**Background**

Families with children from three years want climbing at home in winter, but few have room for a fixed frame. We want an indoor set of three modules: a folding ladder triangle, a ramp that links to it, and a cube to climb on and crawl through. The ramp serves as a bridge between triangle and cube and, turned over, as a slide.

**Goals**

- Each module carries one child of up to 50 kg: 500 N anywhere a child stands, with a factor of 1.5.
- One adult folds the triangle without tools, to at most 300 mm deep. Open, it can neither spread nor close by itself.
- The crawl opening is at least 270 mm across.
- As a bridge, the ramp slopes no more than 10 degrees, sags no more than 5 mm and can't lift off.
- The cube stands by itself on a 10 degree slope with 500 N straight down on any step.

**Constraints**

- 3,000 sets a year. Cost ex works at most €90 a set; one-off tooling at most €5,000.
- Floor space at most 2,000 x 700 mm. Nothing higher than 600 mm, the fall height up to which EN 1176-1 asks for no soft floor.
- At most 20 kg in all. Ships flat, with no piece longer than 1,200 mm.
- Rungs 16 to 45 mm thick, for small hands.
- Openings between rungs pass no 89 mm torso probe (ASTM F1148). Under 76 mm is preferred.
- Gaps between moving parts stay under 5 mm or at least 12 mm, so that they pinch no finger.
- Loose pieces don't fit the 31.7 mm small-parts cylinder.
- Edges that a child can touch are rounded to at least 2 mm.
- Dry rooms; coatings safe for toys (EN 71-3).

---

### What the child's weight does

The design load is 500 N, or 750 N with the factor. Three cases settle most sizes:

- **A rung loaded at its middle.** Over 500 mm, a 28 mm dowel sees 500 x 500 / 4 / 2,155 = 29 MPa, or 44 MPa with the factor. Beech breaks at about 100 MPa.
- **The triangle spreading on a smooth floor.** This loads the open stop.
- **A child low on the cube's outside.** This tips it if the step lies beyond the feet.

### Under 600 mm, and no gap for a torso

The top rung's axis is at 562 mm and the leg tops reach 597. The ladders stand at 59 degrees. Six rungs at 111 mm pitch leave 83 mm openings, and 2 x 111 x cos 59 - 28 = 86.3 mm between the two rungs under the apex. A pitch of 113 would make that 88.4, too near the probe's 89.

The preferred 76 mm needs a pitch of 100 or less, because of the two rungs under the apex. Six rungs would then end at least 119 mm above the floor, so each ladder would need one more. I keep six and five, for cost, and miss the preference.

### Choices at the main joints

| Question | Taken | Weighed against it | Why that loses |
|---|---|---|---|
| How the ladders fold | legs in one plane, pivot on a side plate | legs crossing on one top bolt | they close like scissors, with a gap that runs down to zero |
| How they stay open | stud in a curved slot, with a knob | folding spreader bar 280 mm below the pivot | stop load falls from 1,280 to about 290 N, but its elbow folds where children climb |
| Ramp stiffness | 15 mm deck between 65 mm rails | plain slab | 15 mm sags 13 mm; 24 mm sags 3 mm but weighs 5.7 kg against 4.5, and needs separate hooks |
| Knob | routed plywood | moulded plastic | I allow €4,000 for a mould, most of the tooling money |

### A fold that leaves room for fingers

Two 12 mm plates are bolted to the long ladder. The short ladder hangs from them on a pivot 74.5 mm from the long leg's middle line. With 70 mm legs this keeps the two frames 12.5 mm apart, open or folded. The fold is 61 degrees, 1 short of parallel, so play at the stud can't close that gap, though play at bolts and pivot can narrow it.

The pivot is a sleeve nut of 8 mm, so wood turns on a smooth surface. Its bolt tightens against the sleeve's end through a thick washer, which leaves the boards free to turn. A nylon washer keeps the coated faces apart.

### The open stop

An M6 stud is fast in each short leg and runs in the plate's slot, 62.9 mm from the pivot. The worst load from one child is at one end of the short ladder's top rung:

- The foot carries 500 x 404 / 693 = 291 N.
- The stud carries (291 x 308 - 500 x 18) / 62.9 = about 1,280 N, if that side takes it all.
- It bends over 1.7 mm from the tee nut's face: 1,280 x 1.7 / 10.7 = 203 MPa, or 305 with the factor. A second child at the ramp's upper end can double that to 610. Class 10.9 yields at 940. Repeated loads are harder on it: one child stepping on and off swings the thread by 203 / 2 = 102 MPa about its mean, where rolled M6 threads endure about 60. The stud's life must be worked out, and a thicker one fitted if that is too short.

The arm is so short because the slot is lined with 3 mm steel, glued into the plate's inner face. The wood's slot stands back 0.5 mm, so that the stud bears only on the steel. With the knobs in, though, the boss meets its seat after 0.25 mm and the stud its liner after 0.3, so the boss takes part of the load. Each 100 N there adds 100 x 7.5 / 10.7 = 70 MPa to the stud. In plain plywood the stud would bend over 4 mm, and two children would bring it to 1,440 MPa.

The stud must be threaded over its whole length, because the tee nut sits close under its head.

The stop works without the knobs. Each knob adds the lock against closing: its 22 mm boss enters a 22.5 mm seat at the slot's open end. A cone at the mouth draws the ladder in from 2.5 degrees short. Five turns lift the boss out of the 4.5 mm seat and leave 10.5 mm of thread engaged.

### A cube that doesn't tip under a step

The sides stand on two crossbars, the feet, which bear on the floor to 247 mm from the middle. The lowest rung is at 215 and the lowest foothold's lip at 206, so a load straight down on either stays inside the feet. For a sloping floor the feet also bear to 65 mm beyond each side board. A child on the top's edge then bends one with 750 x 71 / 2,625 = 20 MPa at most, factor included. The climbing wall also braces the two sides against leaning sideways. The crawl opening is 306 mm.

### One ramp, two faces

Each rail has notches in both edges, 905 mm apart, that drop over a 28 mm rung at each end. They carry the load and stop sliding lengthwise. Only 4 mm remains between deck and rung. Hooked on the cube's top rung at 347 mm and the short ladder's at 467 mm, the ramp slopes asin(120 / 905) = 7.6 degrees. Four buckled straps round the rungs stop lift-off. Turned over, with one end on the floor, the ramp shows its flat face as a slide.

### Pieces, materials and processes

Flat boards need only router programs, which suits 3,000 sets and the tooling limit.

| Piece | Material | Process | What it asks of the shape |
|---|---|---|---|
| Legs | 18 mm beech-faced plywood | CNC router, both faces; lacquer | pockets on one face, so legs are handed |
| Apex plates | 12 mm plywood | router, both faces; paint | seat on the outer face, the liner's pocket on the inner |
| Slot liners | 3 mm steel | laser; zinc | flat, one piece for both plates |
| Cube sides, top, wall; deck | 15 mm plywood | router, edge pilots in a jig; lacquer, top painted | rounded corners in stopped grooves |
| Cube feet | 15 mm plywood | router; lacquer | symmetric, one piece for both ends |
| Rails | 15 mm plywood | router; paint | symmetric, one piece for both sides |
| Rungs | 28 mm beech dowel | saw, chamfer, drill; triangle's painted, cube's lacquered | one diameter, two lengths |
| Holds | 18 mm beech | rout, drill; paint | flat back, blind pilots |
| Knobs | 30 mm plywood | rout, drill; lacquer with bore masked | boss within the coves |
| Straps | 25 mm polypropylene webbing | cut and punch in one stroke, sew | stock width |

Bought parts are the screws, M6 bolts, studs, inserts, tee nuts, sleeve nuts, washers and acetal buckles.

Rungs and panels stand 5 to 6.5 mm deep in the side boards, so wood carries the weight and screws only hold the sides on. A rung's screws sit 4 mm off its axis, which stops it from spinning.

### Order of assembly

1. Seat six rungs between the long legs, screw up, and drive the plate inserts.
2. Build the short ladder with five rungs; fit its tee nuts and studs.
3. Glue the steel liners into the plates. Push in the sleeve nuts, add the nylon washers, slide the plates over sleeves and studs, and bolt them to the long legs.
4. Fit the pivot bolts with their steel washers, then the knobs with their bonded inserts.
5. Stand top, wall and four rungs in one cube side, add the other, and screw up. Screw on the two feet from below.
6. Screw holds, rails and sewn straps to the deck. Hook the ramp on and buckle it.

### Check against the brief

| Target | Verdict |
|---|---|
| 500 N x 1.5 | to be tested with one child on the set and with a second at the ramp's upper end, who loads the stud up to double: rungs 44 MPa, stud 2 x 1,280 x 1.5 x 1.7 / 10.7 = 610 MPa against a yield of 940. The knobs' bosses can add to that, so the tests must be made with the knobs in as well as off. The stud presses on the steel liner with 2 x 1,280 x 1.5 / (6 x 3) = 213 MPa. The liner's pressure on the plywood, 2 x 1,280 x 1.5 / (40 x 3) = 32 MPa if the glue takes nothing, is the doubtful point: the glue's share must be worked out before release, and the liner enlarged if it doesn't suffice. The pivots carry both children too, and must be tested with them |
| Fold without tools, 300 mm | depth met, 235 mm over the plates; handling to be tested |
| Locked both ways | met by shape with the knobs screwed in: slot end and seat |
| Crawl opening 270 mm | met, 306 |
| Slope 10 degrees | met on the rungs named above, 7.6; the rung at the apex would give 13.7 and is not for the bridge |
| Sag 5 mm | to be tested; 3.8 mm with all the load on one rail, at 6 GPa |
| Ramp can't lift off | met while buckled |
| Cube on 10 degree slope | met by the feet. Toward a side board they bear to 65 mm beyond it, and a child on the top needs 443 x tan 10 - 15 = 63; without them, a load at that end of the top rung would tip with 24 Nm against about 10. Toward the wall they bear to 247 mm from the middle, and the top foothold needs 185 + 329 x tan 10 = 243 |
| €90, €5,000 tooling | not costed; served by stock boards, routed knobs, shared rails and one rung diameter |
| 2,000 x 700 x 600 mm | met when set up, 1,744 x 611 x 597; 621 wide with knobs backed out |
| 20 kg | met, 17.0 estimated |
| Ships flat, pieces to 1,200 mm | met if packed as loose boards and rungs; longest 1,020 |
| Rungs 16 to 45 mm | met, 28 |
| 89 mm probe | to be tested; 86.3 under the apex, which leaves 2.7 for play in the pockets and pivots, where a pitch of 113 would leave 0.6 |
| 76 mm preferred | missed, 83 to 86 on the triangle; the cube has 69 |
| Moving gaps | missed in part: legs keep 12.5 as drawn, but play at plate bolts, sleeve and pivot hole can leave 12.5 - 0.5 - 0.1 - 0.25 = 11.65, so this gap must be drawn 1 mm wider; the space under the knob keeps 17 - 4.5 = 12.5, where a boss of 8 would leave 3.5; but the lock slot is 7.6 wide in the wood and 6.6 in its liner, and needs a closure that lets only the stud through, still to be worked out |
| Small parts | met; the knob, the only small piece that comes off by hand, is 33 across at its narrowest |
| Edges 2 mm | missed at the heads of bolts, sleeve nuts and strap screws, at the buckles, at the knobs' bosses, and at the plates' slots, seats and counterbores and the rails' groove mouths, which are only sanded; other free board edges have 3. The slots' edges must be covered by their closure, and the bosses kept down at the plate by the captive knobs, as rounding would shorten the stud's bearing and leave a boss only 4.5 - 2 - 2 = 0.5 mm of straight wall below the seat's cone; the others must be rounded to 2 too, or covered by a part that can't come off |
| Coatings, EN 71-3 | to be tested |

Two dangers remain. A 50 kg child whose weight hangs more than about 30 mm beyond the feet can pull the cube over (6.7 x 9.81 x 0.23 = 15 Nm). Its feet must reach out further past wall and rungs, as far as tests with that weight leaning back show; 256 mm of floor length is left. And the knobs can be wound right off after 16 turns; with both off, the triangle can fold, but not spread. They must become captive, and sprung so that they lock by themselves; where spring and catch sit is still to be worked out.

The model that follows doesn't yet have the further reach of the feet, the wider gap between the legs, the slot's closure, the captive knobs and the edges still to be rounded or covered. All of them hold up its release, as each keeps a child from a fall, a trap or a hurt finger; the €90 has to be costed with them.

design.py (build123d, millimetres) builds the pieces and their assembly, and ends with product, the parts list, where each made piece names the folder of its shop programs. Its other words: bodies: what moves as one, the first standing still; joins: how the copies of a body hold; joints: a tree, each at 0 in the pose drawn; after: joints that move first; holds_by: the pair that keeps a setting, or hand, or load; lifted: off the floor for this move; stops: copies that meet at the end of a range; order: each copy with the way it comes from, and how far; show: about six seconds of the product at work; comes_out: pulls right out; in_place: wound, tied or threaded where it sits; carries: the load of its use; yearly: how many are made in a year; spec: the ratings, loads, sizes and flows of such a product; turn: leaves its place by turning.

FILE: design.py
"""Children's climbing set: a folding ladder triangle, a reversible ramp and a crawl cube."""
import math

from build123d import *


# Boards and their joints
LEG_T, PANEL_T, PLATE_T = 18, 15, 12  # stock thicknesses of beech-faced plywood
EDGE_R = 3  # on the boards' free edges and openings, but for the narrow lock slot
RUNG_D, RUNG_CHAMFER = 28, 1  # the chamfer leads each end into its pocket
PLAY = 0.5  # in every housing and seat, before the coats
HOUSING, POCKET_D, GROOVE_W = 5, RUNG_D + PLAY, PANEL_T + PLAY  # rungs and panels are let into the sides
CORNER_R = 3.5  # inside stopped grooves
OFF_AXIS = 4  # a rung's screws stand off its axis, so that it can't spin in its pockets
SCREW_D, SCREW_HEAD, SCREW_L, HOLD_SCREW_L = 4, 8, 40, 30  # countersunk wood screws
SCREW_HOLE, PILOT_D, PILOT_DEPTH = 4.5, 2.8, 31

# Triangle; places on a leg are measured down its middle from the top rung
APEX_Z, LEG_ANGLE, LEG_W = 562, 59, 70
TOE_R, HEEL_R = 18, 12
RUNG_PITCH, RUNG_COUNT = 111, 6  # every opening stays under the 89 mm torso probe of ASTM F1148
LADDER_W = 500  # clear between the long legs
PLATE_DROP, PLATE_R = 188, 28  # lower edge below the top rung, and its corners
BOLTS_AT = (60, 175)
FINGER_GAP = 12.5  # between long and short leg, from open to folded
PIVOT_IN = 8  # from the short leg's middle toward its inner edge, clear of the first rung
LOCK_AT, SLOT_W = 151, 6.6  # the lock stud is fast in the short leg, and runs in a slot about the pivot
LINER_T, LINER_W = 3, 40  # the slot's steel liner, in the plate's inner face: the stud bears on it alone, close to the tee nut
FOLD_SHORT = 1  # degrees: the slot ends before the legs lie parallel, so that play can't close the finger gap
BOLT_HOLE, BOLT_SINK_D, BOLT_SINK = 7, 15.5, 1  # for M6 connector bolts, heads half sunk
PIVOT_SINK = 2  # the pivot bolt is tightened through a washer on its sleeve nut's end, and leaves the boards play
BOLT_WASHER_T = 2  # spans the bolt's plain shank, which can't enter the sleeve's thread
INSERT_HOLE, INSERT_DEPTH = 9.5, 15  # hardwood pilot for the M6 x 13 insert
TEE_HOLE = 8  # for the M6 tee nut that holds the lock stud
SLEEVE_HOLE, PIVOT_HOLE = 8.2, 8.5  # for the M6 sleeve nut, in the plate and in the leg
WASHER_T, PLATE_GAP = 1, 1.5  # the pivot washer, and the gap between plate and short leg that it runs in

# Lock knob
KNOB_D, KNOB_T, LOBES, LOBE_R, COVE_R = 36, 13, 6, 6.5, 4  # too large for the small-parts cylinder of EN 71-1
BOSS_D, BOSS_L, BOSS_CHAMFER = 22, 17, 0.5  # on the knob's back; leaves room for a finger under the knob
LOCK_HOLE, LOCK_DEPTH = 10, 20  # hardwood pilot for the M6 x 15 insert, and room for the stud's tip
SEAT_D, SEAT, SEAT_LEAD = BOSS_D + PLAY, 4.5, 2  # a cone draws the boss into its seat at the open end of the slot
KNOB_TURNS, STUD_TURNS = 5, 16  # to clear the seat, and to leave the stud

# Cube
CUBE_BASE, CUBE_H, CUBE_LEAN, CUBE_W = 508, 463, 8, 410  # width: clear between the sides
CUBE_FOOT_R, CUBE_TOP_R = 50, 60
FOOT_CUT, FOOT_BLEND = 10, 8  # the feet cut the lower corners short, so that the sides stand well out on them
FOOT_AT, FOOT_W, FOOT_REACH, FOOT_R = 215, 70, 68, 15  # crossbars under the sides; reach: beyond each side board
CRAWL_D, CRAWL_Z = 306, 236
TOP_L, TOP_Z, TOP_PITCH = 306, 436, 127
FACE_INSET = 30  # middle of the wall and of the rungs, from the sloping edges
WALL_L, WALL_Z, WALL_PITCH = 356, 233, 132
STEP_Z, STEP_PITCH, STEP_COUNT = 347, 97, 4  # the cube's rungs, from the top one down
FOOTHOLD_L, FOOTHOLD_H, FOOTHOLD_PITCH, FOOTHOLD_SIDE, FOOTHOLD_COUNT = 120, 36, 50, 90, 4  # cut through the wall
FOOTHOLD_RISE = 40  # above the wall's middle, where it leans well inside the feet

# Ramp
RAMP_L, RAMP_W, RAIL_H, DECK_L = 1020, 310, 65, 1014  # width: clear between the rails
NOTCH_SPAN, NOTCH_W, LIP_R = 905, RUNG_D + 1, 8
DECK_GAP = 4  # over a hooked rung: too narrow for the 5 mm finger rod of EN 71
DECK_PITCH = 220
HOLD_PITCH, HOLD_SIDE, HOLD_COUNT = 136, 85, 6
HOLD_R, HOLD_CORNER, HOLD_T = 32, 16, 18  # a rounded pentagon
HOLD_SCREWS, HOLD_PILOT = [(0, -12), (0, 12)], 14.5
STRAP_W, STRAP_T, STRAP_Y = 25, 1, 100  # 25 mm webbing, to suit the side-release buckle
STRAP_SLOTS, STRAP_FIX = (-60, 37), -41  # the deck's slots and the strap's screw, from the notch toward the ramp's end
STRAP_SLOT_L, STRAP_SLOT_W = 46, 15  # the buckle's plug passes, and no finger sticks
STRAP_BEND, STRAP_GAP, STRAP_LAP = 1.5, 0.3, 40  # the lap is box-stitched
STRAP_TAIL, STRAP_HEM = 70, 15  # the end that is pulled tight hangs down the outer slot; its sewn hem keeps the plug on
STRAP_HOLE, STRAP_PILOT, STRAP_PILOT_DEPTH = 4, 2.5, 12.5  # the screw passes through both layers of the lap
BUCKLE_X, BUCKLE_Y = 8, 9  # the buckle's joint from the notch, and its back above the deck's middle

# Bought parts, to their catalogue sizes
M6 = 6
BOLT_L, BOLT_THREAD, BOLT_SHANK, BOLT_HEAD, HEAD_T, HEX_KEY = 25, 23, 5.3, 14.5, 2, 4
SLEEVE_L, SLEEVE_D, SLEEVE_HEAD, SLEEVE_THREAD = 30, 8, 17, 27
INSERT_L, INSERT_D, INSERT_LEAD, INSERT_DRIVE = 13, 12, 3.5, 4
LOCK_INSERT_L, DRIVE_SLOT_W, DRIVE_SLOT = 15, 1.8, 2.5
STUD_L, STUD_HEAD = 45, 13.44
TEE_H, TEE_FLANGE, TEE_T, TEE_BARREL, PRONG_L, PRONG_W = 12, 19, 1.3, 7.7, 6, 4
STRAP_SCREW_D, STRAP_SCREW_L, STRAP_SCREW_HEAD = 3.5, 14, 9
BUCKLE_W, BUCKLE_H, SOCKET_L, PLUG_L = 31, 8, 31, 18
BUCKLE_SLOT, BUCKLE_BAR, BUCKLE_WALL, BUCKLE_MOUTH = 3.5, 3.2, 1.4, 6

UP, DOWN = (Align.CENTER, Align.CENTER, Align.MIN), (Align.CENTER, Align.CENTER, Align.MAX)


def sin(degrees):
    return math.sin(math.radians(degrees))


def cos(degrees):
    return math.cos(math.radians(degrees))


def tan(degrees):
    return math.tan(math.radians(degrees))


def polar(length, degrees, start=(0, 0)):
    return start[0] + length * cos(degrees), start[1] + length * sin(degrees)


def row(pitch, count, stagger=0):
    """Evenly spaced places along x, about the origin."""
    return [((k - (count - 1) / 2) * pitch, stagger * (-1) ** k) for k in range(count)]


def face_x(z):
    """Distance of the cube's wall or rungs from its middle, at height z."""
    return CUBE_BASE / 2 - z * tan(CUBE_LEAN) - FACE_INSET / cos(CUBE_LEAN)


# Places that follow from the sizes
LONG_WAY, SHORT_WAY, SPREAD = -LEG_ANGLE, 180 + LEG_ANGLE, 180 - 2 * LEG_ANGLE
FOLD = SPREAD - FOLD_SHORT
SHORT_TOP = (LEG_W + FINGER_GAP) / sin(SPREAD)  # centre of the short leg's round end
PIVOT_AT = SHORT_TOP - PIVOT_IN * tan(SPREAD / 2)
LONG_RUNGS = [(k * RUNG_PITCH, 0) for k in range(RUNG_COUNT)]
LONG_SCREWS = [(x + OFF_AXIS, y) for x, y in LONG_RUNGS]
SHORT_RUNGS, SHORT_SCREWS = LONG_RUNGS[1:], LONG_SCREWS[1:]
SHORT_HOUSING = HOUSING + PLATE_GAP  # deeper pockets make the short ladder narrower
RUNG_L, STEP_L = LADDER_W + 2 * HOUSING, CUBE_W + 2 * HOUSING
LEG_BOLTS, LEG_PIVOT, LEG_LOCK = [(at, 0) for at in BOLTS_AT], (PIVOT_AT, PIVOT_IN), (LOCK_AT, 0)
PLATE_BOLTS = [polar(at, LONG_WAY) for at in BOLTS_AT]
PIVOT, LOCK = polar(PIVOT_IN, SHORT_WAY + 90, polar(PIVOT_AT, SHORT_WAY)), polar(LOCK_AT, SHORT_WAY)
LOCK_R, LOCK_WAY = math.dist(PIVOT, LOCK), SHORT_WAY - math.degrees(math.atan2(PIVOT_IN, LOCK_AT - PIVOT_AT))
STEP_WAY = 90 + CUBE_LEAN
STEPS = [polar(-k * STEP_PITCH, STEP_WAY, (face_x(STEP_Z), STEP_Z)) for k in range(STEP_COUNT)]
TOP_SCREWS, WALL_SCREWS, DECK_SCREWS = row(TOP_PITCH, 3), row(WALL_PITCH, 3), row(DECK_PITCH, 5)
TOP_PLACE, WALL_PLACE = Pos(0, TOP_Z), Pos(-face_x(WALL_Z), WALL_Z) * Rot(Z=90 - CUBE_LEAN)
SIDE_GROOVES = [(TOP_PLACE, TOP_L), (WALL_PLACE, WALL_L)]
SIDE_SCREWS = [polar(OFF_AXIS, STEP_WAY, at) for at in STEPS]
SIDE_SCREWS += [tuple((place * Pos(at)).position)[:2] for place, screws in ((TOP_PLACE, TOP_SCREWS), (WALL_PLACE, WALL_SCREWS)) for at in screws]
FOOTHOLDS = [(x + FOOTHOLD_RISE, y) for x, y in row(FOOTHOLD_PITCH, FOOTHOLD_COUNT, FOOTHOLD_SIDE)]
HOLDS = row(HOLD_PITCH, HOLD_COUNT, HOLD_SIDE)
FEET, FOOT_SCREWS = [(-FOOT_AT, 0), (FOOT_AT, 0)], [(0, side * (CUBE_W + PANEL_T) / 2) for side in (-1, 1)]
UNDER_HOLDS = [(x + u, y + v) for x, y in HOLDS for u, v in HOLD_SCREWS]
DECK_SLOTS = [(end * (NOTCH_SPAN / 2 + x), side * STRAP_Y) for end in (-1, 1) for x in STRAP_SLOTS for side in (-1, 1)]
UNDER_STRAPS = [(end * (NOTCH_SPAN / 2 + STRAP_FIX), side * STRAP_Y) for end in (1, -1) for side in (-1, 1)]
RUNG_DROP = PANEL_T / 2 + DECK_GAP + RUNG_D / 2  # a hooked rung's axis below the deck's middle
NOTCH_Y = RUNG_DROP + (NOTCH_W - RUNG_D) / 2
LAYER = STRAP_T + 0.1  # from one layer of webbing to the next
HOOK = polar(RUNG_PITCH, SHORT_WAY, (0, APEX_Z))  # the triangle's rung that carries the ramp
SLOPE = math.degrees(math.asin((HOOK[1] - STEP_Z) / NOTCH_SPAN))
CUBE_HOOK = polar(-NOTCH_SPAN, SLOPE, HOOK)


def rims(part):
    """The edges of a board's two faces."""
    faces = part.faces().sort_by(Axis.Z)
    return faces[0].edges() + faces[-1].edges()


# Upright boards lie on z = 0 with their inner face; the back ones are the front ones mirrored.
def leg(top, toe_side, rungs, screws, housing):
    toe, heel = ((APEX_Z + side * LEG_W / 2 * cos(LEG_ANGLE)) / sin(LEG_ANGLE) for side in (1, -1))
    edge = toe_side * LEG_W / 2
    with BuildPart() as board:
        with BuildSketch() as outline:
            with BuildLine():
                Polyline((top, edge), (toe, edge), (heel, -edge), (top, -edge))
                ThreePointArc((top, -edge), (top - LEG_W / 2, 0), (top, edge))
            make_face()
            heel_corner, toe_corner = outline.vertices().sort_by(Axis.X)[-2:]
            fillet(toe_corner, TOE_R)
            fillet(outline.vertices().sort_by_distance(heel_corner)[0], HEEL_R)
        extrude(amount=LEG_T, dir=(0, 0, 1))
        fillet(rims(board), EDGE_R)
        with Locations(*rungs):
            Hole(POCKET_D / 2, housing)
        with Locations(Pos(Z=LEG_T)), Locations(*screws):
            CounterSinkHole(SCREW_HOLE / 2, SCREW_HEAD / 2, counter_sink_angle=90)
    return board.part


def make_long_leg_front():
    with BuildPart() as board:
        add(leg(0, 1, LONG_RUNGS, LONG_SCREWS, HOUSING))
        with Locations(Pos(Z=LEG_T)), Locations(*LEG_BOLTS):
            Hole(INSERT_HOLE / 2, INSERT_DEPTH)
    return board.part


def make_long_leg_back():
    return mirror(make_long_leg_front(), Plane.XY)


def make_short_leg_front():
    with BuildPart() as board:
        add(leg(SHORT_TOP, -1, SHORT_RUNGS, SHORT_SCREWS, SHORT_HOUSING))
        with Locations(LEG_PIVOT):
            Hole(PIVOT_HOLE / 2)
        with Locations(Pos(LEG_LOCK) * Rot(X=180)):  # the stud's head lies flush in the inner face
            CounterSinkHole(TEE_HOLE / 2, STUD_HEAD / 2, counter_sink_angle=90)
    return board.part


def make_short_leg_back():
    return mirror(make_short_leg_front(), Plane.XY)


def make_apex_plate_front():
    tip = LEG_W / 2 / cos(LEG_ANGLE)  # the sloping edges are flush with the legs
    half = (tip + PLATE_DROP) / tan(LEG_ANGLE)
    with BuildPart() as plate:
        with BuildSketch() as outline:
            Polygon((-half, -PLATE_DROP), (half, -PLATE_DROP), (0, tip), align=None)
            fillet(outline.vertices().sort_by(Axis.Y)[-1], LEG_W / 2)
            fillet(outline.vertices().group_by(Axis.Y)[0], PLATE_R)
        extrude(amount=PLATE_T)
        fillet(rims(plate), EDGE_R)
        with BuildSketch():  # the stud runs free in the wood; the liner's slot stops the ladder, open and folded
            with BuildLine(mode=Mode.PRIVATE):
                swing = CenterArc(PIVOT, LOCK_R, LOCK_WAY, FOLD)
            SlotArc(swing, SLOT_W + 2 * PLAY)
        extrude(amount=PLATE_T, both=True, mode=Mode.SUBTRACT)
        with BuildSketch():
            SlotArc(swing, LINER_W + PLAY)
        extrude(amount=LINER_T, both=True, mode=Mode.SUBTRACT)
        with Locations(Pos(Z=PLATE_T)):
            with Locations(*PLATE_BOLTS):
                CounterBoreHole(BOLT_HOLE / 2, BOLT_SINK_D / 2, BOLT_SINK)
            with Locations(PIVOT):
                CounterBoreHole(SLEEVE_HOLE / 2, BOLT_SINK_D / 2, PIVOT_SINK)
            with Locations(LOCK):
                Hole(SEAT_D / 2, SEAT)
                Cone(SEAT_D / 2, SEAT_D / 2 + SEAT_LEAD, SEAT_LEAD, align=DOWN, mode=Mode.SUBTRACT)
    return plate.part


def make_apex_plate_back():
    return mirror(make_apex_plate_front(), Plane.XY)


def make_slot_liner():
    with BuildPart() as liner:
        with BuildSketch():
            with BuildLine(mode=Mode.PRIVATE):
                swing = CenterArc(PIVOT, LOCK_R, LOCK_WAY, FOLD)
            SlotArc(swing, LINER_W)
            SlotArc(swing, SLOT_W, mode=Mode.SUBTRACT)
        extrude(amount=LINER_T, dir=(0, 0, 1))
    return liner.part


def dowel(length):
    with BuildPart() as rung:
        Cylinder(RUNG_D / 2, length)
        chamfer(rims(rung), RUNG_CHAMFER)
        with Locations((OFF_AXIS, 0, length / 2), (OFF_AXIS, 0, -length / 2)):
            Hole(PILOT_D / 2, PILOT_DEPTH)
    return rung.part


def make_rung():
    return dowel(RUNG_L)


def make_cube_rung():
    return dowel(STEP_L)


def make_knob():
    ring = KNOB_D / 2 - LOBE_R
    with BuildPart() as knob:
        with BuildSketch(Plane.XY.offset(BOSS_L)) as outline:
            Circle(ring)
            with PolarLocations(ring, LOBES):
                Circle(LOBE_R)
            fillet([v for v in outline.vertices() if Vector(v).length < KNOB_D / 2 - 1], COVE_R)
        extrude(amount=KNOB_T)
        fillet(rims(knob), EDGE_R)
        Cylinder(BOSS_D / 2, BOSS_L, align=UP)
        chamfer(knob.edges().sort_by(Axis.Z)[0], BOSS_CHAMFER)
        Hole(LOCK_HOLE / 2, LOCK_DEPTH)
    return knob.part


def side_grooves():
    """Housings for the top and the wall"""
    with BuildSketch() as grooves:
        for place, length in SIDE_GROOVES:
            with Locations(place):
                RectangleRounded(length + 2 * PLAY, GROOVE_W, CORNER_R)
    return grooves.sketch


def make_cube_side_front():
    with BuildPart() as side:
        with BuildSketch() as outline:
            with Locations((0, -FOOT_CUT)):
                Trapezoid(CUBE_BASE + 2 * FOOT_CUT * tan(CUBE_LEAN), CUBE_H + FOOT_CUT, 90 - CUBE_LEAN, align=(Align.CENTER, Align.MIN))
            fillet(outline.vertices().group_by(Axis.Y)[0], CUBE_FOOT_R)
            fillet(outline.vertices().group_by(Axis.Y)[-1], CUBE_TOP_R)
            split(bisect_by=Plane.XZ.offset(-PANEL_T), keep=Keep.BOTTOM)  # at the feet's upper face
            fillet(outline.vertices().group_by(Axis.Y)[0], FOOT_BLEND)
            with Locations((0, CRAWL_Z)):
                Circle(CRAWL_D / 2, mode=Mode.SUBTRACT)
        extrude(amount=PANEL_T)
        fillet(rims(side), EDGE_R)
        extrude(side_grooves(), HOUSING, mode=Mode.SUBTRACT)
        with Locations(*STEPS):
            Hole(POCKET_D / 2, HOUSING)
        with Locations(*[(x, PANEL_T, PANEL_T / 2) for x, _ in FEET]):
            Cylinder(PILOT_D / 2, 2 * PILOT_DEPTH, rotation=(90, 0, 0), mode=Mode.SUBTRACT)
        with Locations(Pos(Z=PANEL_T)), Locations(*SIDE_SCREWS):
            CounterSinkHole(SCREW_HOLE / 2, SCREW_HEAD / 2, counter_sink_angle=90)
    return side.part


def make_cube_side_back():
    return mirror(make_cube_side_front(), Plane.XY)


def panel(length, clear, screws):
    """A cross panel about its middle: housed and screwed along two edges, rounded at its free ends."""
    width = clear + 2 * HOUSING
    with BuildPart() as board:
        Box(length, width, PANEL_T)
        fillet(board.edges().filter_by(Axis.Y), EDGE_R)
        with Locations(*[(x, side * width / 2) for x, _ in screws for side in (-1, 1)]):
            Cylinder(PILOT_D / 2, 2 * PILOT_DEPTH, rotation=(90, 0, 0), mode=Mode.SUBTRACT)
    return board.part


def make_cube_top():
    return panel(TOP_L, CUBE_W, TOP_SCREWS)


def make_cube_wall():
    with BuildPart() as wall:
        add(panel(WALL_L, CUBE_W, WALL_SCREWS))
        with BuildSketch():
            with Locations(*FOOTHOLDS):
                SlotOverall(FOOTHOLD_L, FOOTHOLD_H, rotation=90)
        extrude(amount=PANEL_T, both=True, mode=Mode.SUBTRACT)
        fillet(wall.edges(Select.LAST).filter_by(lambda edge: abs(edge.center().Z) > 1), EDGE_R)
    return wall.part


def make_cube_foot():
    with BuildPart() as foot:
        with BuildSketch():
            RectangleRounded(FOOT_W, CUBE_W + 2 * (PANEL_T + FOOT_REACH), FOOT_R)
        extrude(amount=PANEL_T)
        fillet(rims(foot), EDGE_R)
        with Locations(*[Pos(at) * Rot(X=180) for at in FOOT_SCREWS]):
            CounterSinkHole(SCREW_HOLE / 2, SCREW_HEAD / 2, counter_sink_angle=90)
    return foot.part


def make_deck():
    with BuildPart() as deck:
        add(panel(DECK_L, RAMP_W, DECK_SCREWS))
        with BuildSketch():
            with Locations(*DECK_SLOTS):
                SlotOverall(STRAP_SLOT_L, STRAP_SLOT_W, rotation=90)
        extrude(amount=PANEL_T, both=True, mode=Mode.SUBTRACT)
        fillet(deck.edges(Select.LAST).filter_by(lambda edge: abs(edge.center().Z) > 1), EDGE_R)
        with Locations(*[Pos(x, y, -PANEL_T / 2) * Rot(X=180) for x, y in UNDER_HOLDS]):
            CounterSinkHole(SCREW_HOLE / 2, SCREW_HEAD / 2, PANEL_T, counter_sink_angle=90)
        with Locations(Pos(Z=PANEL_T / 2)), Locations(*UNDER_STRAPS):
            Hole(STRAP_PILOT / 2, STRAP_PILOT_DEPTH)
    return deck.part

def make_rail():
    with BuildPart() as rail:
        with BuildSketch() as outline:
            SlotOverall(RAMP_L, RAIL_H)
            with GridLocations(NOTCH_SPAN, 2 * NOTCH_Y, 2, 2):  # either face can lie upward
                Circle(NOTCH_W / 2, mode=Mode.SUBTRACT)
            fillet([v for v in outline.vertices() if abs(v.Y) > RAIL_H / 2 - 0.1 and abs(v.X) < (NOTCH_SPAN + NOTCH_W) / 2], LIP_R)
        extrude(amount=PANEL_T)
        fillet(rims(rail), EDGE_R)
        Box(RAMP_L, GROOVE_W, HOUSING, align=UP, mode=Mode.SUBTRACT)
        with Locations(Pos(Z=PANEL_T)), Locations(*DECK_SCREWS):
            CounterSinkHole(SCREW_HOLE / 2, SCREW_HEAD / 2, counter_sink_angle=90)
    return rail.part


def make_hold():
    with BuildPart() as hold:
        with BuildSketch() as outline:
            RegularPolygon(HOLD_R, 5, rotation=180)
            fillet(outline.vertices(), HOLD_CORNER)
        extrude(amount=HOLD_T)
        fillet(hold.edges().group_by(Axis.Z)[-1], EDGE_R)
        with Locations(*HOLD_SCREWS):
            Hole(PILOT_D / 2, HOLD_PILOT)
    return hold.part


def strap_path():
    """Corners (x, y, radius) of a strap's middle line: sewn round the socket's bar, through the deck, round the rung, through the plug."""
    clear, r, fold = STRAP_GAP + STRAP_T / 2, (RUNG_D + STRAP_T) / 2, 3 * STRAP_BEND
    low, high = (PANEL_T + STRAP_T) / 2, BUCKLE_Y + BUCKLE_H
    left, right = STRAP_SLOTS[0] + STRAP_SLOT_W / 2 - clear - LAYER, STRAP_SLOTS[1] - STRAP_SLOT_W / 2 + clear
    bar, grip = BUCKLE_X - SOCKET_L, BUCKLE_X + PLUG_L - BUCKLE_BAR - BUCKLE_SLOT
    eye, inner, tail = bar + BUCKLE_BAR + clear, grip - BUCKLE_BAR - clear, low - STRAP_TAIL
    on_deck = bar - fold - left - LAYER  # the rest of the lap hangs in the inner slot
    sewn = [(left + LAYER, low + on_deck - STRAP_LAP), (left + LAYER, low), (eye, low), (eye, high), (bar - clear, high),
            (bar - fold, low + LAYER), (left, low + LAYER), (left, -low)]
    pulled = [(right, -low), (right, low), (inner, low), (inner, high), (grip + clear, high), (grip + clear, low + LAYER),  # the plug's last bar nips the tail
              (right + LAYER, low + LAYER), (right + LAYER, tail), (right + LAYER + fold, tail), (right + 2 * LAYER, tail + STRAP_HEM)]
    drop = RUNG_DROP - low
    a, b = (math.degrees(math.atan2(drop, x) + math.asin(r / math.hypot(drop, x))) for x in (-left, right))  # taut from each slot to the rung
    x = r * (cos(a) - cos(b)) / sin(a + b)
    return [(*at, STRAP_BEND) for at in sewn] + [(x, -low - (x - left) * tan(a), r)] + [(*at, STRAP_BEND) for at in pulled]


def make_strap():
    path = strap_path()
    with BuildPart() as webbing:
        with BuildSketch():
            with BuildLine():
                FilletPolyline([at[:2] for at in path], radius=[at[2] for at in path[1:-1]])
            trace(line_width=STRAP_T)
        extrude(amount=STRAP_W / 2, both=True)
        with Locations(Pos(STRAP_FIX, PANEL_T / 2) * Rot(X=90)):
            Hole(STRAP_HOLE / 2, 2 * LAYER)
    return webbing.part


# Bought parts
def make_wood_screw(length):
    head, r = SCREW_HEAD / 2, SCREW_D / 2
    with BuildPart() as screw:
        with BuildSketch(Plane.XZ):
            Polygon((0, 0), (0, -length), (0.15, -length), (r, 1.2 * SCREW_D - length), (r, r - head), (head, 0), align=None)
        revolve(axis=Axis.Z)
        with PolarLocations(0, 2, angular_range=180):  # cross recess
            Box(SCREW_D, 1, 3, mode=Mode.SUBTRACT)
    return screw.part

def make_strap_screw():
    r, head = STRAP_SCREW_D / 2, STRAP_SCREW_HEAD / 2
    with BuildPart() as screw:
        with BuildSketch(Plane.XZ):
            Polygon((0, -STRAP_SCREW_L), (0.15, -STRAP_SCREW_L), (r, STRAP_SCREW_D - STRAP_SCREW_L), (r, 0), (head, 0), (head, HEAD_T), (0, HEAD_T), align=None)
        revolve(axis=Axis.Z)
        fillet(screw.edges().group_by(Axis.Z)[-1], 0.8 * HEAD_T)
        with Locations((0, 0, HEAD_T)), PolarLocations(0, 2, angular_range=180):  # cross recess
            Box(STRAP_SCREW_D, 1, 3, mode=Mode.SUBTRACT)
    return screw.part


def make_connector_bolt():
    with BuildPart() as bolt:
        Cylinder(BOLT_HEAD / 2, HEAD_T, align=UP)
        chamfer(bolt.edges().sort_by(Axis.Z)[-1], 0.9, 1.6)
        Cylinder(BOLT_SHANK / 2, BOLT_L, align=DOWN)
        with Locations((0, 0, -BOLT_L)):
            Cylinder(M6 / 2, BOLT_THREAD, align=UP)
        with BuildSketch(Plane.XY.offset(HEAD_T)):
            RegularPolygon(HEX_KEY / 2, 6, major_radius=False)
        extrude(amount=-2.6, mode=Mode.SUBTRACT)
    return bolt.part


def make_sleeve_nut():
    with BuildPart() as nut:
        Cylinder(SLEEVE_HEAD / 2, HEAD_T, align=UP)
        fillet(nut.edges().group_by(Axis.Z)[-1], 0.6 * HEAD_T)
        Cylinder(SLEEVE_D / 2, SLEEVE_L, align=DOWN)
        with Locations((0, 0, -SLEEVE_L)):
            Cylinder(M6 / 2, SLEEVE_THREAD, align=UP, mode=Mode.SUBTRACT)
        with BuildSketch(Plane.XY.offset(HEAD_T)):
            RegularPolygon(HEX_KEY / 2, 6, major_radius=False)
        extrude(amount=-HEX_KEY, mode=Mode.SUBTRACT)
    return nut.part


def make_wood_insert():
    """Its coarse outer thread, which cuts into the pilot hole, is drawn plain"""
    with BuildPart() as insert:
        Cylinder(INSERT_D / 2, INSERT_L, align=DOWN)
        Hole(M6 / 2)
        with BuildSketch():
            RegularPolygon(M6 / 2 + 0.1, 6, major_radius=False)
        extrude(amount=-INSERT_DRIVE, mode=Mode.SUBTRACT)
    return insert.part


def make_lock_insert():
    """The knob's nut, of steel as it is often undone; its outer thread is drawn plain"""
    with BuildPart() as insert:
        Cylinder(INSERT_D / 2, LOCK_INSERT_L, align=DOWN)
        Hole(M6 / 2)
        Box(INSERT_D, DRIVE_SLOT_W, DRIVE_SLOT, align=DOWN, mode=Mode.SUBTRACT)
    return insert.part


def make_lock_stud():
    with BuildPart() as stud:
        Cone(M6 / 2, STUD_HEAD / 2, (STUD_HEAD - M6) / 2, align=DOWN)
        Cylinder(M6 / 2, STUD_L, align=DOWN)
        with BuildSketch():
            RegularPolygon(HEX_KEY / 2, 6, major_radius=False)
        extrude(amount=-2.5, mode=Mode.SUBTRACT)
    return stud.part


def make_tee_nut():
    """Its flange backs the stud right at the plate, and takes the knob's squeeze."""
    r = TEE_FLANGE / 2
    with BuildPart() as prong:
        with BuildSketch(Plane.XZ):
            Polygon((r - PRONG_W, 0), (r - 0.8, -PRONG_L), (r - 0.3, 0), align=None)
        extrude(amount=TEE_T)
    with BuildPart() as nut:
        Cylinder(r, TEE_T, align=UP)
        Cylinder(TEE_BARREL / 2, TEE_H - TEE_T, align=DOWN)
        with PolarLocations(0, 4):
            add(prong.part)
        Hole(M6 / 2)
    return nut.part


def make_washer(bore, outer, thickness):
    with BuildPart() as washer:
        Cylinder(outer / 2, thickness, align=UP)
        Hole(bore / 2)
    return washer.part


PRONG_ROOM = SOCKET_L - 1.6 * BUCKLE_BAR - BUCKLE_SLOT


def make_buckle_socket():
    window, inside = PRONG_ROOM - BUCKLE_MOUTH, BUCKLE_H - 2 * BUCKLE_WALL
    with BuildPart() as socket:
        with BuildSketch():
            RectangleRounded(SOCKET_L, BUCKLE_W, 0.1 * BUCKLE_W, align=(Align.MAX, Align.CENTER))
            with Locations(*[(-BUCKLE_MOUTH - 0.45 * window, side * 0.62 * BUCKLE_W) for side in (-1, 1)]):  # finger bays
                Ellipse(0.42 * window, 0.27 * BUCKLE_W, mode=Mode.SUBTRACT)
        extrude(amount=BUCKLE_H)
        with BuildSketch(Plane.XZ):
            Polygon((0, 0), (0, BUCKLE_H), (-0.7 * PRONG_ROOM, BUCKLE_H), (-SOCKET_L, 0.72 * BUCKLE_H), (-SOCKET_L, 0.28 * BUCKLE_H), (-0.7 * PRONG_ROOM, 0), align=None)
        extrude(amount=BUCKLE_W, both=True, mode=Mode.INTERSECT)
        with Locations((-PRONG_ROOM / 2, 0, BUCKLE_H / 2)):
            Box(PRONG_ROOM, 0.84 * BUCKLE_W, inside, mode=Mode.SUBTRACT)
        with Locations((-BUCKLE_MOUTH - 0.43 * window, 0, BUCKLE_H / 2)):
            Box(0.86 * window, BUCKLE_W + 1, inside, mode=Mode.SUBTRACT)
        with Locations((BUCKLE_BAR + BUCKLE_SLOT / 2 - SOCKET_L, 0)):
            Box(BUCKLE_SLOT, STRAP_W + 1, 3 * BUCKLE_H, mode=Mode.SUBTRACT)
    return socket.part


def make_buckle_plug():
    tip, barb, arm, thick = 1 - PRONG_ROOM, -BUCKLE_MOUTH - 0.2, 0.42 * BUCKLE_W - 0.2, 0.09 * BUCKLE_W
    with BuildPart() as plug:
        with BuildSketch(Plane.XY.offset(BUCKLE_WALL + 0.2)):
            Polygon((1, arm - thick), (1, arm), (barb, arm), (barb, BUCKLE_W / 2), ((barb + tip) / 2, 0.47 * BUCKLE_W),
                    (tip, 0.24 * BUCKLE_W), (tip, 0.17 * BUCKLE_W), ((barb + tip) / 2, arm - thick), align=None)
            mirror(about=Plane.XZ)
            with Locations((1 + 0.42 * tip, 0)):
                Rectangle(-0.84 * tip, 0.12 * BUCKLE_W)
        extrude(amount=BUCKLE_H - 2 * BUCKLE_WALL - 0.4)
        with BuildSketch(Plane.XZ):
            Polygon((0.1, 0), (0.2 * PLUG_L, 0), (PLUG_L, 0.3 * BUCKLE_H), (PLUG_L, 0.7 * BUCKLE_H), (0.2 * PLUG_L, BUCKLE_H), (0.1, BUCKLE_H), align=None)
        extrude(amount=BUCKLE_W / 2, both=True)
        fillet(plug.edges().group_by(Axis.X)[-1].filter_by(Axis.Z), 0.1 * BUCKLE_W)
        with Locations(*[(PLUG_L + BUCKLE_SLOT / 2 - k * (BUCKLE_BAR + BUCKLE_SLOT), 0) for k in (1, 2)]):
            Box(BUCKLE_SLOT, STRAP_W + 1, 3 * BUCKLE_H, mode=Mode.SUBTRACT)
    return plug.part


# Each module's frame stands upright in the set's middle plane, with z toward the front.
def upright(x, z, turn=0):
    return Pos(x, 0, z) * Rot(X=90) * Rot(Z=turn)


def both(frame, places, out, inward=False):
    """Places on the front, then on the back, so far out from the middle plane; z points outward unless inward."""
    return [frame * Pos(x, y, side * out) * Rot(X=180 * ((side < 0) != inward)) for side in (1, -1) for x, y in places]


APEX, LONG, SHORT = upright(0, APEX_Z), upright(0, APEX_Z, LONG_WAY), upright(0, APEX_Z, SHORT_WAY)
CUBE = upright(CUBE_HOOK[0] - STEPS[0][0], 0)
RAMP = upright(*HOOK, SLOPE) * Pos(-NOTCH_SPAN / 2, RUNG_DROP)
DECK, TOP, WALL, FLOOR = (frame * Rot(X=-90) for frame in (RAMP, CUBE * TOP_PLACE, CUBE * WALL_PLACE, CUBE))
LONG_IN, SHORT_IN = LADDER_W / 2, LADDER_W / 2 - PLATE_GAP
PLATE_IN = LONG_IN + LEG_T
BOLT_OUT, PIVOT_OUT, KNOB_IN = (PLATE_IN + PLATE_T + out for out in (-BOLT_SINK, PLAY / 2 - PIVOT_SINK, -SEAT))

if __name__ == "__main__":
    rung, cube_rung, hold, rail = make_rung(), make_cube_rung(), make_hold(), make_rail()
    liner, foot = make_slot_liner(), make_cube_foot()
    screw, hold_screw = make_wood_screw(SCREW_L), make_wood_screw(HOLD_SCREW_L)
    bolt, insert, lock_insert, sleeve = make_connector_bolt(), make_wood_insert(), make_lock_insert(), make_sleeve_nut()
    pivot_washer, bolt_washer = make_washer(8.4, 16, WASHER_T), make_washer(6.4, 12, BOLT_WASHER_T)
    tee_nut, stud, knob = make_tee_nut(), make_lock_stud(), make_knob()
    strap, strap_screw, socket, plug = make_strap(), make_strap_screw(), make_buckle_socket(), make_buckle_plug()

    rungs = [[ladder * Pos(at) * rung for ladder in (LONG, SHORT)] for at in SHORT_RUNGS]
    holds = [DECK * Pos(x, y, PANEL_T / 2) * hold for x, y in HOLDS]
    screws = (both(LONG, LONG_SCREWS, PLATE_IN) + both(SHORT, SHORT_SCREWS, SHORT_IN + LEG_T)
              + both(CUBE, SIDE_SCREWS, CUBE_W / 2 + PANEL_T) + both(RAMP, DECK_SCREWS, RAMP_W / 2 + PANEL_T)
               + [FLOOR * Pos(foot_at) * Pos(at) * Rot(X=180) for foot_at in FEET for at in FOOT_SCREWS])
    strap_places = [RAMP * Rot(Y=turn) * Pos(NOTCH_SPAN / 2, 0, z) for turn in (0, 180) for z in (STRAP_Y, -STRAP_Y)]
    buckles = [place * Pos(BUCKLE_X, BUCKLE_Y) * Rot(X=-90) for place in strap_places]

    assembly = Compound(children=[
        LONG * Pos(Z=LONG_IN) * make_long_leg_front(),  # Long leg front-1
        LONG * Pos(Z=-LONG_IN) * make_long_leg_back(),  # Long leg back-1
        SHORT * Pos(Z=SHORT_IN) * make_short_leg_front(),  # Short leg front-1
        SHORT * Pos(Z=-SHORT_IN) * make_short_leg_back(),  # Short leg back-1
        LONG * rung,  # Pink rung-1
        *rungs[0],  # Mint rung
        *rungs[1],  # Yellow rung
        *rungs[2],  # Green rung
        *rungs[3],  # Blue rung
        *rungs[4],  # Orange rung
        APEX * Pos(Z=PLATE_IN) * make_apex_plate_front(),  # Apex plate front-1
        APEX * Pos(Z=-PLATE_IN) * make_apex_plate_back(),  # Apex plate back-1
        *[APEX * Pos(Z=z) * liner for z in (PLATE_IN, -PLATE_IN - LINER_T)],  # Slot liner
        *[place * insert for place in both(APEX, PLATE_BOLTS, PLATE_IN)],  # Insert
        *[place * bolt for place in both(APEX, PLATE_BOLTS, BOLT_OUT)],  # Plate bolt
        *[place * sleeve for place in both(APEX, [PIVOT], PIVOT_OUT - SLEEVE_L, inward=True)],  # Sleeve nut
        *[place * bolt_washer for place in both(APEX, [PIVOT], PIVOT_OUT)],  # Bolt washer
        *[place * bolt for place in both(APEX, [PIVOT], PIVOT_OUT + BOLT_WASHER_T)],  # Pivot bolt
        *[place * pivot_washer for place in both(APEX, [PIVOT], SHORT_IN + LEG_T)],  # Pivot washer
        *[place * tee_nut for place in both(APEX, [LOCK], SHORT_IN + LEG_T)],  # Tee nut
        *[place * stud for place in both(APEX, [LOCK], SHORT_IN, inward=True)],  # Lock stud
        *[place * knob for place in both(APEX, [LOCK], KNOB_IN)],  # Knob
        *[place * lock_insert for place in both(APEX, [LOCK], KNOB_IN, inward=True)],  # Lock insert
        CUBE * Pos(Z=CUBE_W / 2) * make_cube_side_front(),  # Cube side front-1
        CUBE * Pos(Z=-CUBE_W / 2) * make_cube_side_back(),  # Cube side back-1
        TOP * make_cube_top(),  # Cube top-1
        WALL * make_cube_wall(),  # Cube wall-1
        *[CUBE * Pos(at) * Rot(Z=STEP_WAY) * cube_rung for at in STEPS],  # Cube rung
        *[FLOOR * Pos(at) * foot for at in FEET],  # Cube foot
        DECK * make_deck(),  # Deck-1
        *[place * rail for place in both(RAMP, [(0, 0)], RAMP_W / 2)],  # Rail
        holds[0],  # Orange hold-1
        holds[1],  # Green hold-1
        holds[2],  # Blue hold-1
        holds[3],  # Orange hold-2
        holds[4],  # Yellow hold-1
        holds[5],  # Mint hold-1
        *[place * screw for place in screws],  # Screw
        *[DECK * Pos(x, y, -PANEL_T / 2) * Rot(X=180) * hold_screw for x, y in UNDER_HOLDS],  # Hold screw
        *[place * strap for place in strap_places],  # Strap
        *[place * Pos(STRAP_FIX, PANEL_T / 2 + STRAP_T + LAYER) * Rot(X=-90) * strap_screw for place in strap_places],  # Strap screw
        *[place * socket for place in buckles],  # Buckle socket
        *[place * plug for place in buckles],  # Buckle plug
    ])


def copies(name, first, last=None):
    return [f"{name}-{n}" for n in range(first, (last or first) + 1)]


def put(names, way, travel):
    return {"put": names, "from": way, "travel": travel}


def pair(name, first, last, travel, inward=False):
    """Puts the first half of these copies from the front and the rest from the back."""
    names, y = copies(name, first, last), 1 if inward else -1
    return [put(names[:len(names) // 2], [0, y, 0], travel), put(names[len(names) // 2:], [0, -y, 0], travel)]


def plywood(folder, finish="beech"):
    return {"folder": folder, "material": "plywood", "finish": finish}


def bought(name, material, finish, grams, *threads):
    return {"bought": name, "material": material, "finish": finish, "grams": grams, "threads": list(threads)}


def thread(male, start, end, d=M6, pitch=1):
    return {"male": male, "d": d, "pitch": pitch, "from": [0, 0, start], "to": [0, 0, end]}


COLOURS = {"Mint": "#b9e2d8 paint", "Yellow": "#f0d34e paint", "Green": "#d3df84 paint", "Blue": "#b5d2e8 paint", "Orange": "#f39a68 paint"}
CREAM = "#ebe9d6 paint"
FRONT, BACK, TILT = [0, -1, 0], [0, 1, 0], 10
ABOVE, BELOW = [-sin(SLOPE), 0, cos(SLOPE)], [sin(SLOPE), 0, -cos(SLOPE)]
long_rungs, short_rungs = ["Pink rung-1"] + [f"{c} rung-1" for c in COLOURS], [f"{c} rung-2" for c in COLOURS]
deck_holds = ["Orange hold-2"] + [f"{c} hold-1" for c in COLOURS]
HOOKS = ["Mint rung-2", "Cube rung-1"]
straps = [[f"Strap-{n}", f"Buckle socket-{n}", f"Buckle plug-{n}"] for n in range(1, len(UNDER_STRAPS) + 1)]
knobs = {side: [f"Knob-{n}", f"Lock insert-{n}"] for n, side in ((1, "front"), (2, "back"))}
connector = bought("furniture connector bolt M6 x 25, 4 mm hex socket, zinc steel, with locking patch", "zinc steel", "zinc steel", 6.3, thread(True, -BOLT_L, BOLT_THREAD - BOLT_L))
UNLOCKED, LOCKED = ({f"{side} lock": 360 * turns for side in knobs} for turns in (KNOB_TURNS, 0))

product = {
    "name": "Climbing triangle with ramp and crawl cube",
    "yearly": 3000,
    "pieces": {
        "Long leg front": plywood("long_leg_front"), "Long leg back": plywood("long_leg_back"),
        "Short leg front": plywood("short_leg_front"), "Short leg back": plywood("short_leg_back"),
        "Apex plate front": plywood("apex_plate_front", CREAM), "Apex plate back": plywood("apex_plate_back", CREAM),
        "Slot liner": {"folder": "slot_liner", "material": "mild steel S235", "finish": "zinc steel"},
        "Cube side front": plywood("cube_side_front"), "Cube side back": plywood("cube_side_back"),
        "Cube top": plywood("cube_top", CREAM), "Cube wall": plywood("cube_wall"), "Cube foot": plywood("cube_foot"),
        "Deck": plywood("deck"), "Rail": plywood("rail", CREAM),
        **{f"{c} rung": {"folder": "rung", "material": "beech", "finish": paint} for c, paint in {**COLOURS, "Pink": "#efd3e2 paint"}.items()},
        **{f"{c} hold": {"folder": "hold", "material": "beech", "finish": paint} for c, paint in COLOURS.items()},
        "Cube rung": {"folder": "cube_rung", "material": "beech", "finish": "beech"},
        "Knob": plywood("knob"),  # its crossed plies keep the insert from splitting the boss
        "Strap": {"folder": "strap", "material": "fabric", "finish": "black fabric"},  # polypropylene webbing, woven to width
        "Screw": {"bought": f"WOOD {SCREW_D}x{SCREW_L}"},
        "Hold screw": {"bought": f"WOOD {SCREW_D}x{HOLD_SCREW_L}"},
        "Strap screw": bought("flange-head wood screw 3.5 x 14, head 9, cross recess, zinc steel", "zinc steel", "zinc steel", 1.5,
                              thread(True, 0, -STRAP_SCREW_L, STRAP_SCREW_D, -1.6)),
        "Lock stud": {"bought": f"ISO10642 M6x{STUD_L} 10.9 fully threaded"},  # its tee nut lies close under the head, and is tightened with thread locker
        "Tee nut": bought("tee nut M6 x 12, four prongs, steel", "mild steel", "zinc steel", 4.4, thread(False, TEE_T - TEE_H, TEE_T)),
        "Plate bolt": connector, "Pivot bolt": connector,
        "Sleeve nut": bought("sleeve nut M6 x 30, flat head 17, hexagon socket 4, steel", "mild steel S235", "zinc steel", 10.2, thread(False, -SLEEVE_L, SLEEVE_THREAD - SLEEVE_L)),
        "Insert": bought("threaded insert for wood M6 x 13, self-tapping, 12 outside, zinc", "zinc alloy", "zinc", 1.8,
                         thread(False, -INSERT_L, -INSERT_DRIVE), thread(True, 0, -INSERT_L, INSERT_D, -INSERT_LEAD)),
        "Lock insert": bought("slotted insert for wood M6 x 15, self-tapping, 12 outside, steel", "mild steel S235", "zinc steel", 6.4,
                              thread(False, -LOCK_INSERT_L, -DRIVE_SLOT), thread(True, 0, -LOCK_INSERT_L, INSERT_D, -INSERT_LEAD)),
        "Pivot washer": bought("plastic washer M8, 8.4 x 16 x 1, thin, nylon", "pa66", "white nylon", 0.17),
        "Bolt washer": bought("thick washer M6, 6.4 x 12 x 2, zinc steel", "zinc steel", "zinc steel", 1.3),
        "Buckle socket": bought("side-release buckle 25 mm, acetal, black", "pom", "black plastic", 3.2),
        "Buckle plug": bought("side-release buckle 25 mm, acetal, black", "pom", "black plastic", 2.8),
    },
    "bodies": {
        "stand": ["Short leg front-1", "Deck-1", "Cube side front-1"],  # short ladder, ramp and cube are three modules, only hooked and strapped together
        "long ladder": ["Long leg front-1", "Long leg back-1", "Apex plate front-1", "Apex plate back-1", *copies("Slot liner", 1, 2), *long_rungs, *copies("Screw", 1, 12),
                        *copies("Insert", 1, 4), *copies("Plate bolt", 1, 4), *copies("Pivot bolt", 1, 2), *copies("Bolt washer", 1, 2), *copies("Sleeve nut", 1, 2)],
        "front knob": knobs["front"], "back knob": knobs["back"],
    },

    "joins": [*[[insert_copy, knob_copy, "glue"] for knob_copy, insert_copy in knobs.values()],  # screwed in with epoxy
              *[[f"Slot liner-{n}", f"Apex plate {side}-1", "glue"] for n, side in ((1, "front"), (2, "back"))],
              *[[rail_copy, hook, "rests"] for rail_copy in copies("Rail", 1, 2) for hook in HOOKS],
              # no knot: a strap passes under its rung, and is nipped by the bars of the plug, which is squeezed to unbuckle it
              *[join for k, (webbing, socket_copy, plug_copy) in enumerate(straps) for join in (
                  [webbing, socket_copy, "sew"], [webbing, plug_copy, "linked"], [webbing, HOOKS[k // 2], "tie"])]],
    "joints": [
        # only the triangle is lifted to fold it, with the ramp off; the back knob and plate hold it as the front ones do
        {"name": "fold", "type": "hinge", "on": "stand", "moves": "long ladder", "at": [PIVOT[0], 0, APEX_Z + PIVOT[1]], "axis": BACK,
         "range": [0, FOLD], "after": UNLOCKED, "lifted": True, "holds_by": ["Knob-1", "Apex plate front-1"]},
        *[{"name": f"{side} lock", "type": "screw", "on": "stand", "moves": f"{side} knob", "at": [LOCK[0], way[1] * PLATE_IN, APEX_Z + LOCK[1]],
           "axis": way, "pitch": 1, "range": [0, 360 * STUD_TURNS], "comes_out": True} for side, way in (("front", FRONT), ("back", BACK))],
    ],
    "stops": [{"joint": "fold", "at": end, "between": ["Lock stud-1", "Slot liner-1"]} for end in (0, FOLD)],  # with or without the knobs
    "order": [  # the screws count on through long ladder, short ladder, cube, ramp and the cube's feet
        {"put": ["Long leg back-1"]}, put(long_rungs, FRONT, 20), put(["Long leg front-1"], FRONT, 20),
        *pair("Screw", 1, 12, 50), *pair("Insert", 1, 4, 20),
        {"group": "short ladder", "steps": [{"put": ["Short leg back-1"]}, put(short_rungs, FRONT, 20), put(["Short leg front-1"], FRONT, 20),
                                            *pair("Screw", 13, 22, 50), *pair("Tee nut", 1, 2, 20), *pair("Lock stud", 1, 2, 55, inward=True)]},
        put(["@short ladder"], [-1, 0, 0], 100),
        *pair("Sleeve nut", 1, 2, 40, inward=True), *pair("Pivot washer", 1, 2, 20),
        *[step for n, side, way, inner in ((1, "front", FRONT, BACK), (2, "back", BACK, FRONT)) for step in (
            {"group": f"{side} plate", "steps": [{"put": [f"Apex plate {side}-1"]}, put([f"Slot liner-{n}"], inner, 20)]}, put([f"@{side} plate"], way, 35))],
        *pair("Plate bolt", 1, 4, 35), *pair("Bolt washer", 1, 2, 20), *pair("Pivot bolt", 1, 2, 35),
        *[step for side, way, inner in (("front", FRONT, BACK), ("back", BACK, FRONT)) for step in (
            {"group": f"{side} knob", "steps": [{"put": knobs[side][:1]}, put(knobs[side][1:], inner, 20)]}, put([f"@{side} knob"], way, 40))],
        {"group": "cube", "steps": [{"put": ["Cube side back-1"]}, put(["Cube top-1", "Cube wall-1", *copies("Cube rung", 1, STEP_COUNT)], FRONT, 20),
                                    put(["Cube side front-1"], FRONT, 20), *pair("Screw", 23, 42, 50),
                                    put(copies("Cube foot", 1, 2), [0, 0, -1], 20), put(copies("Screw", 53, 56), [0, 0, -1], 50)]},
        put(["@cube"], [-1, 0, 0], 100),
        {"group": "ramp", "steps": [{"put": ["Deck-1"]}, put(deck_holds, ABOVE, 20), put(copies("Hold screw", 1, 12), BELOW, 40),
                                    *pair("Rail", 1, 2, 20), *pair("Screw", 43, 52, 50),
                                    *[step for webbing, *buckle in straps for step in (  # each strap is sewn to its buckle, then screwed to the deck for good
                                        {"group": webbing.lower(), "steps": [{"put": buckle}, {"put": [webbing], "in_place": "threaded"}]},
                                        put([f"@{webbing.lower()}"], ABOVE, 120))],
                                    put(copies("Strap screw", 1, len(straps)), ABOVE, 20)]},
        # the ramp is tilted, pushed in under the cube's top, hooked on and lowered; each plug is then led round its rung and buckled
        {"put": ["@ramp"], "turn": {"at": [CUBE_HOOK[0], 0, CUBE_HOOK[1]], "axis": FRONT, "angle": TILT},
         "path": [[x, 0, z] for x, z in (polar(23, SLOPE + TILT + 90), polar(150, SLOPE + TILT), (0, 200))]},
    ],
    "show": [{"move": UNLOCKED, "seconds": 1.2}, {"move": {"fold": FOLD}, "seconds": 1.8}, {"move": {"fold": 0}, "seconds": 1.8}, {"move": LOCKED, "seconds": 1.2}],
    "carries": [{"on": [name], "newtons": 500} for name in ("Deck-1", "Cube top-1", "Pink rung-1", "Green rung-2", "Cube rung-4", "Cube wall-1")],
    "spec": {"size": [1744, 611, 597], "grams": 17000},
}
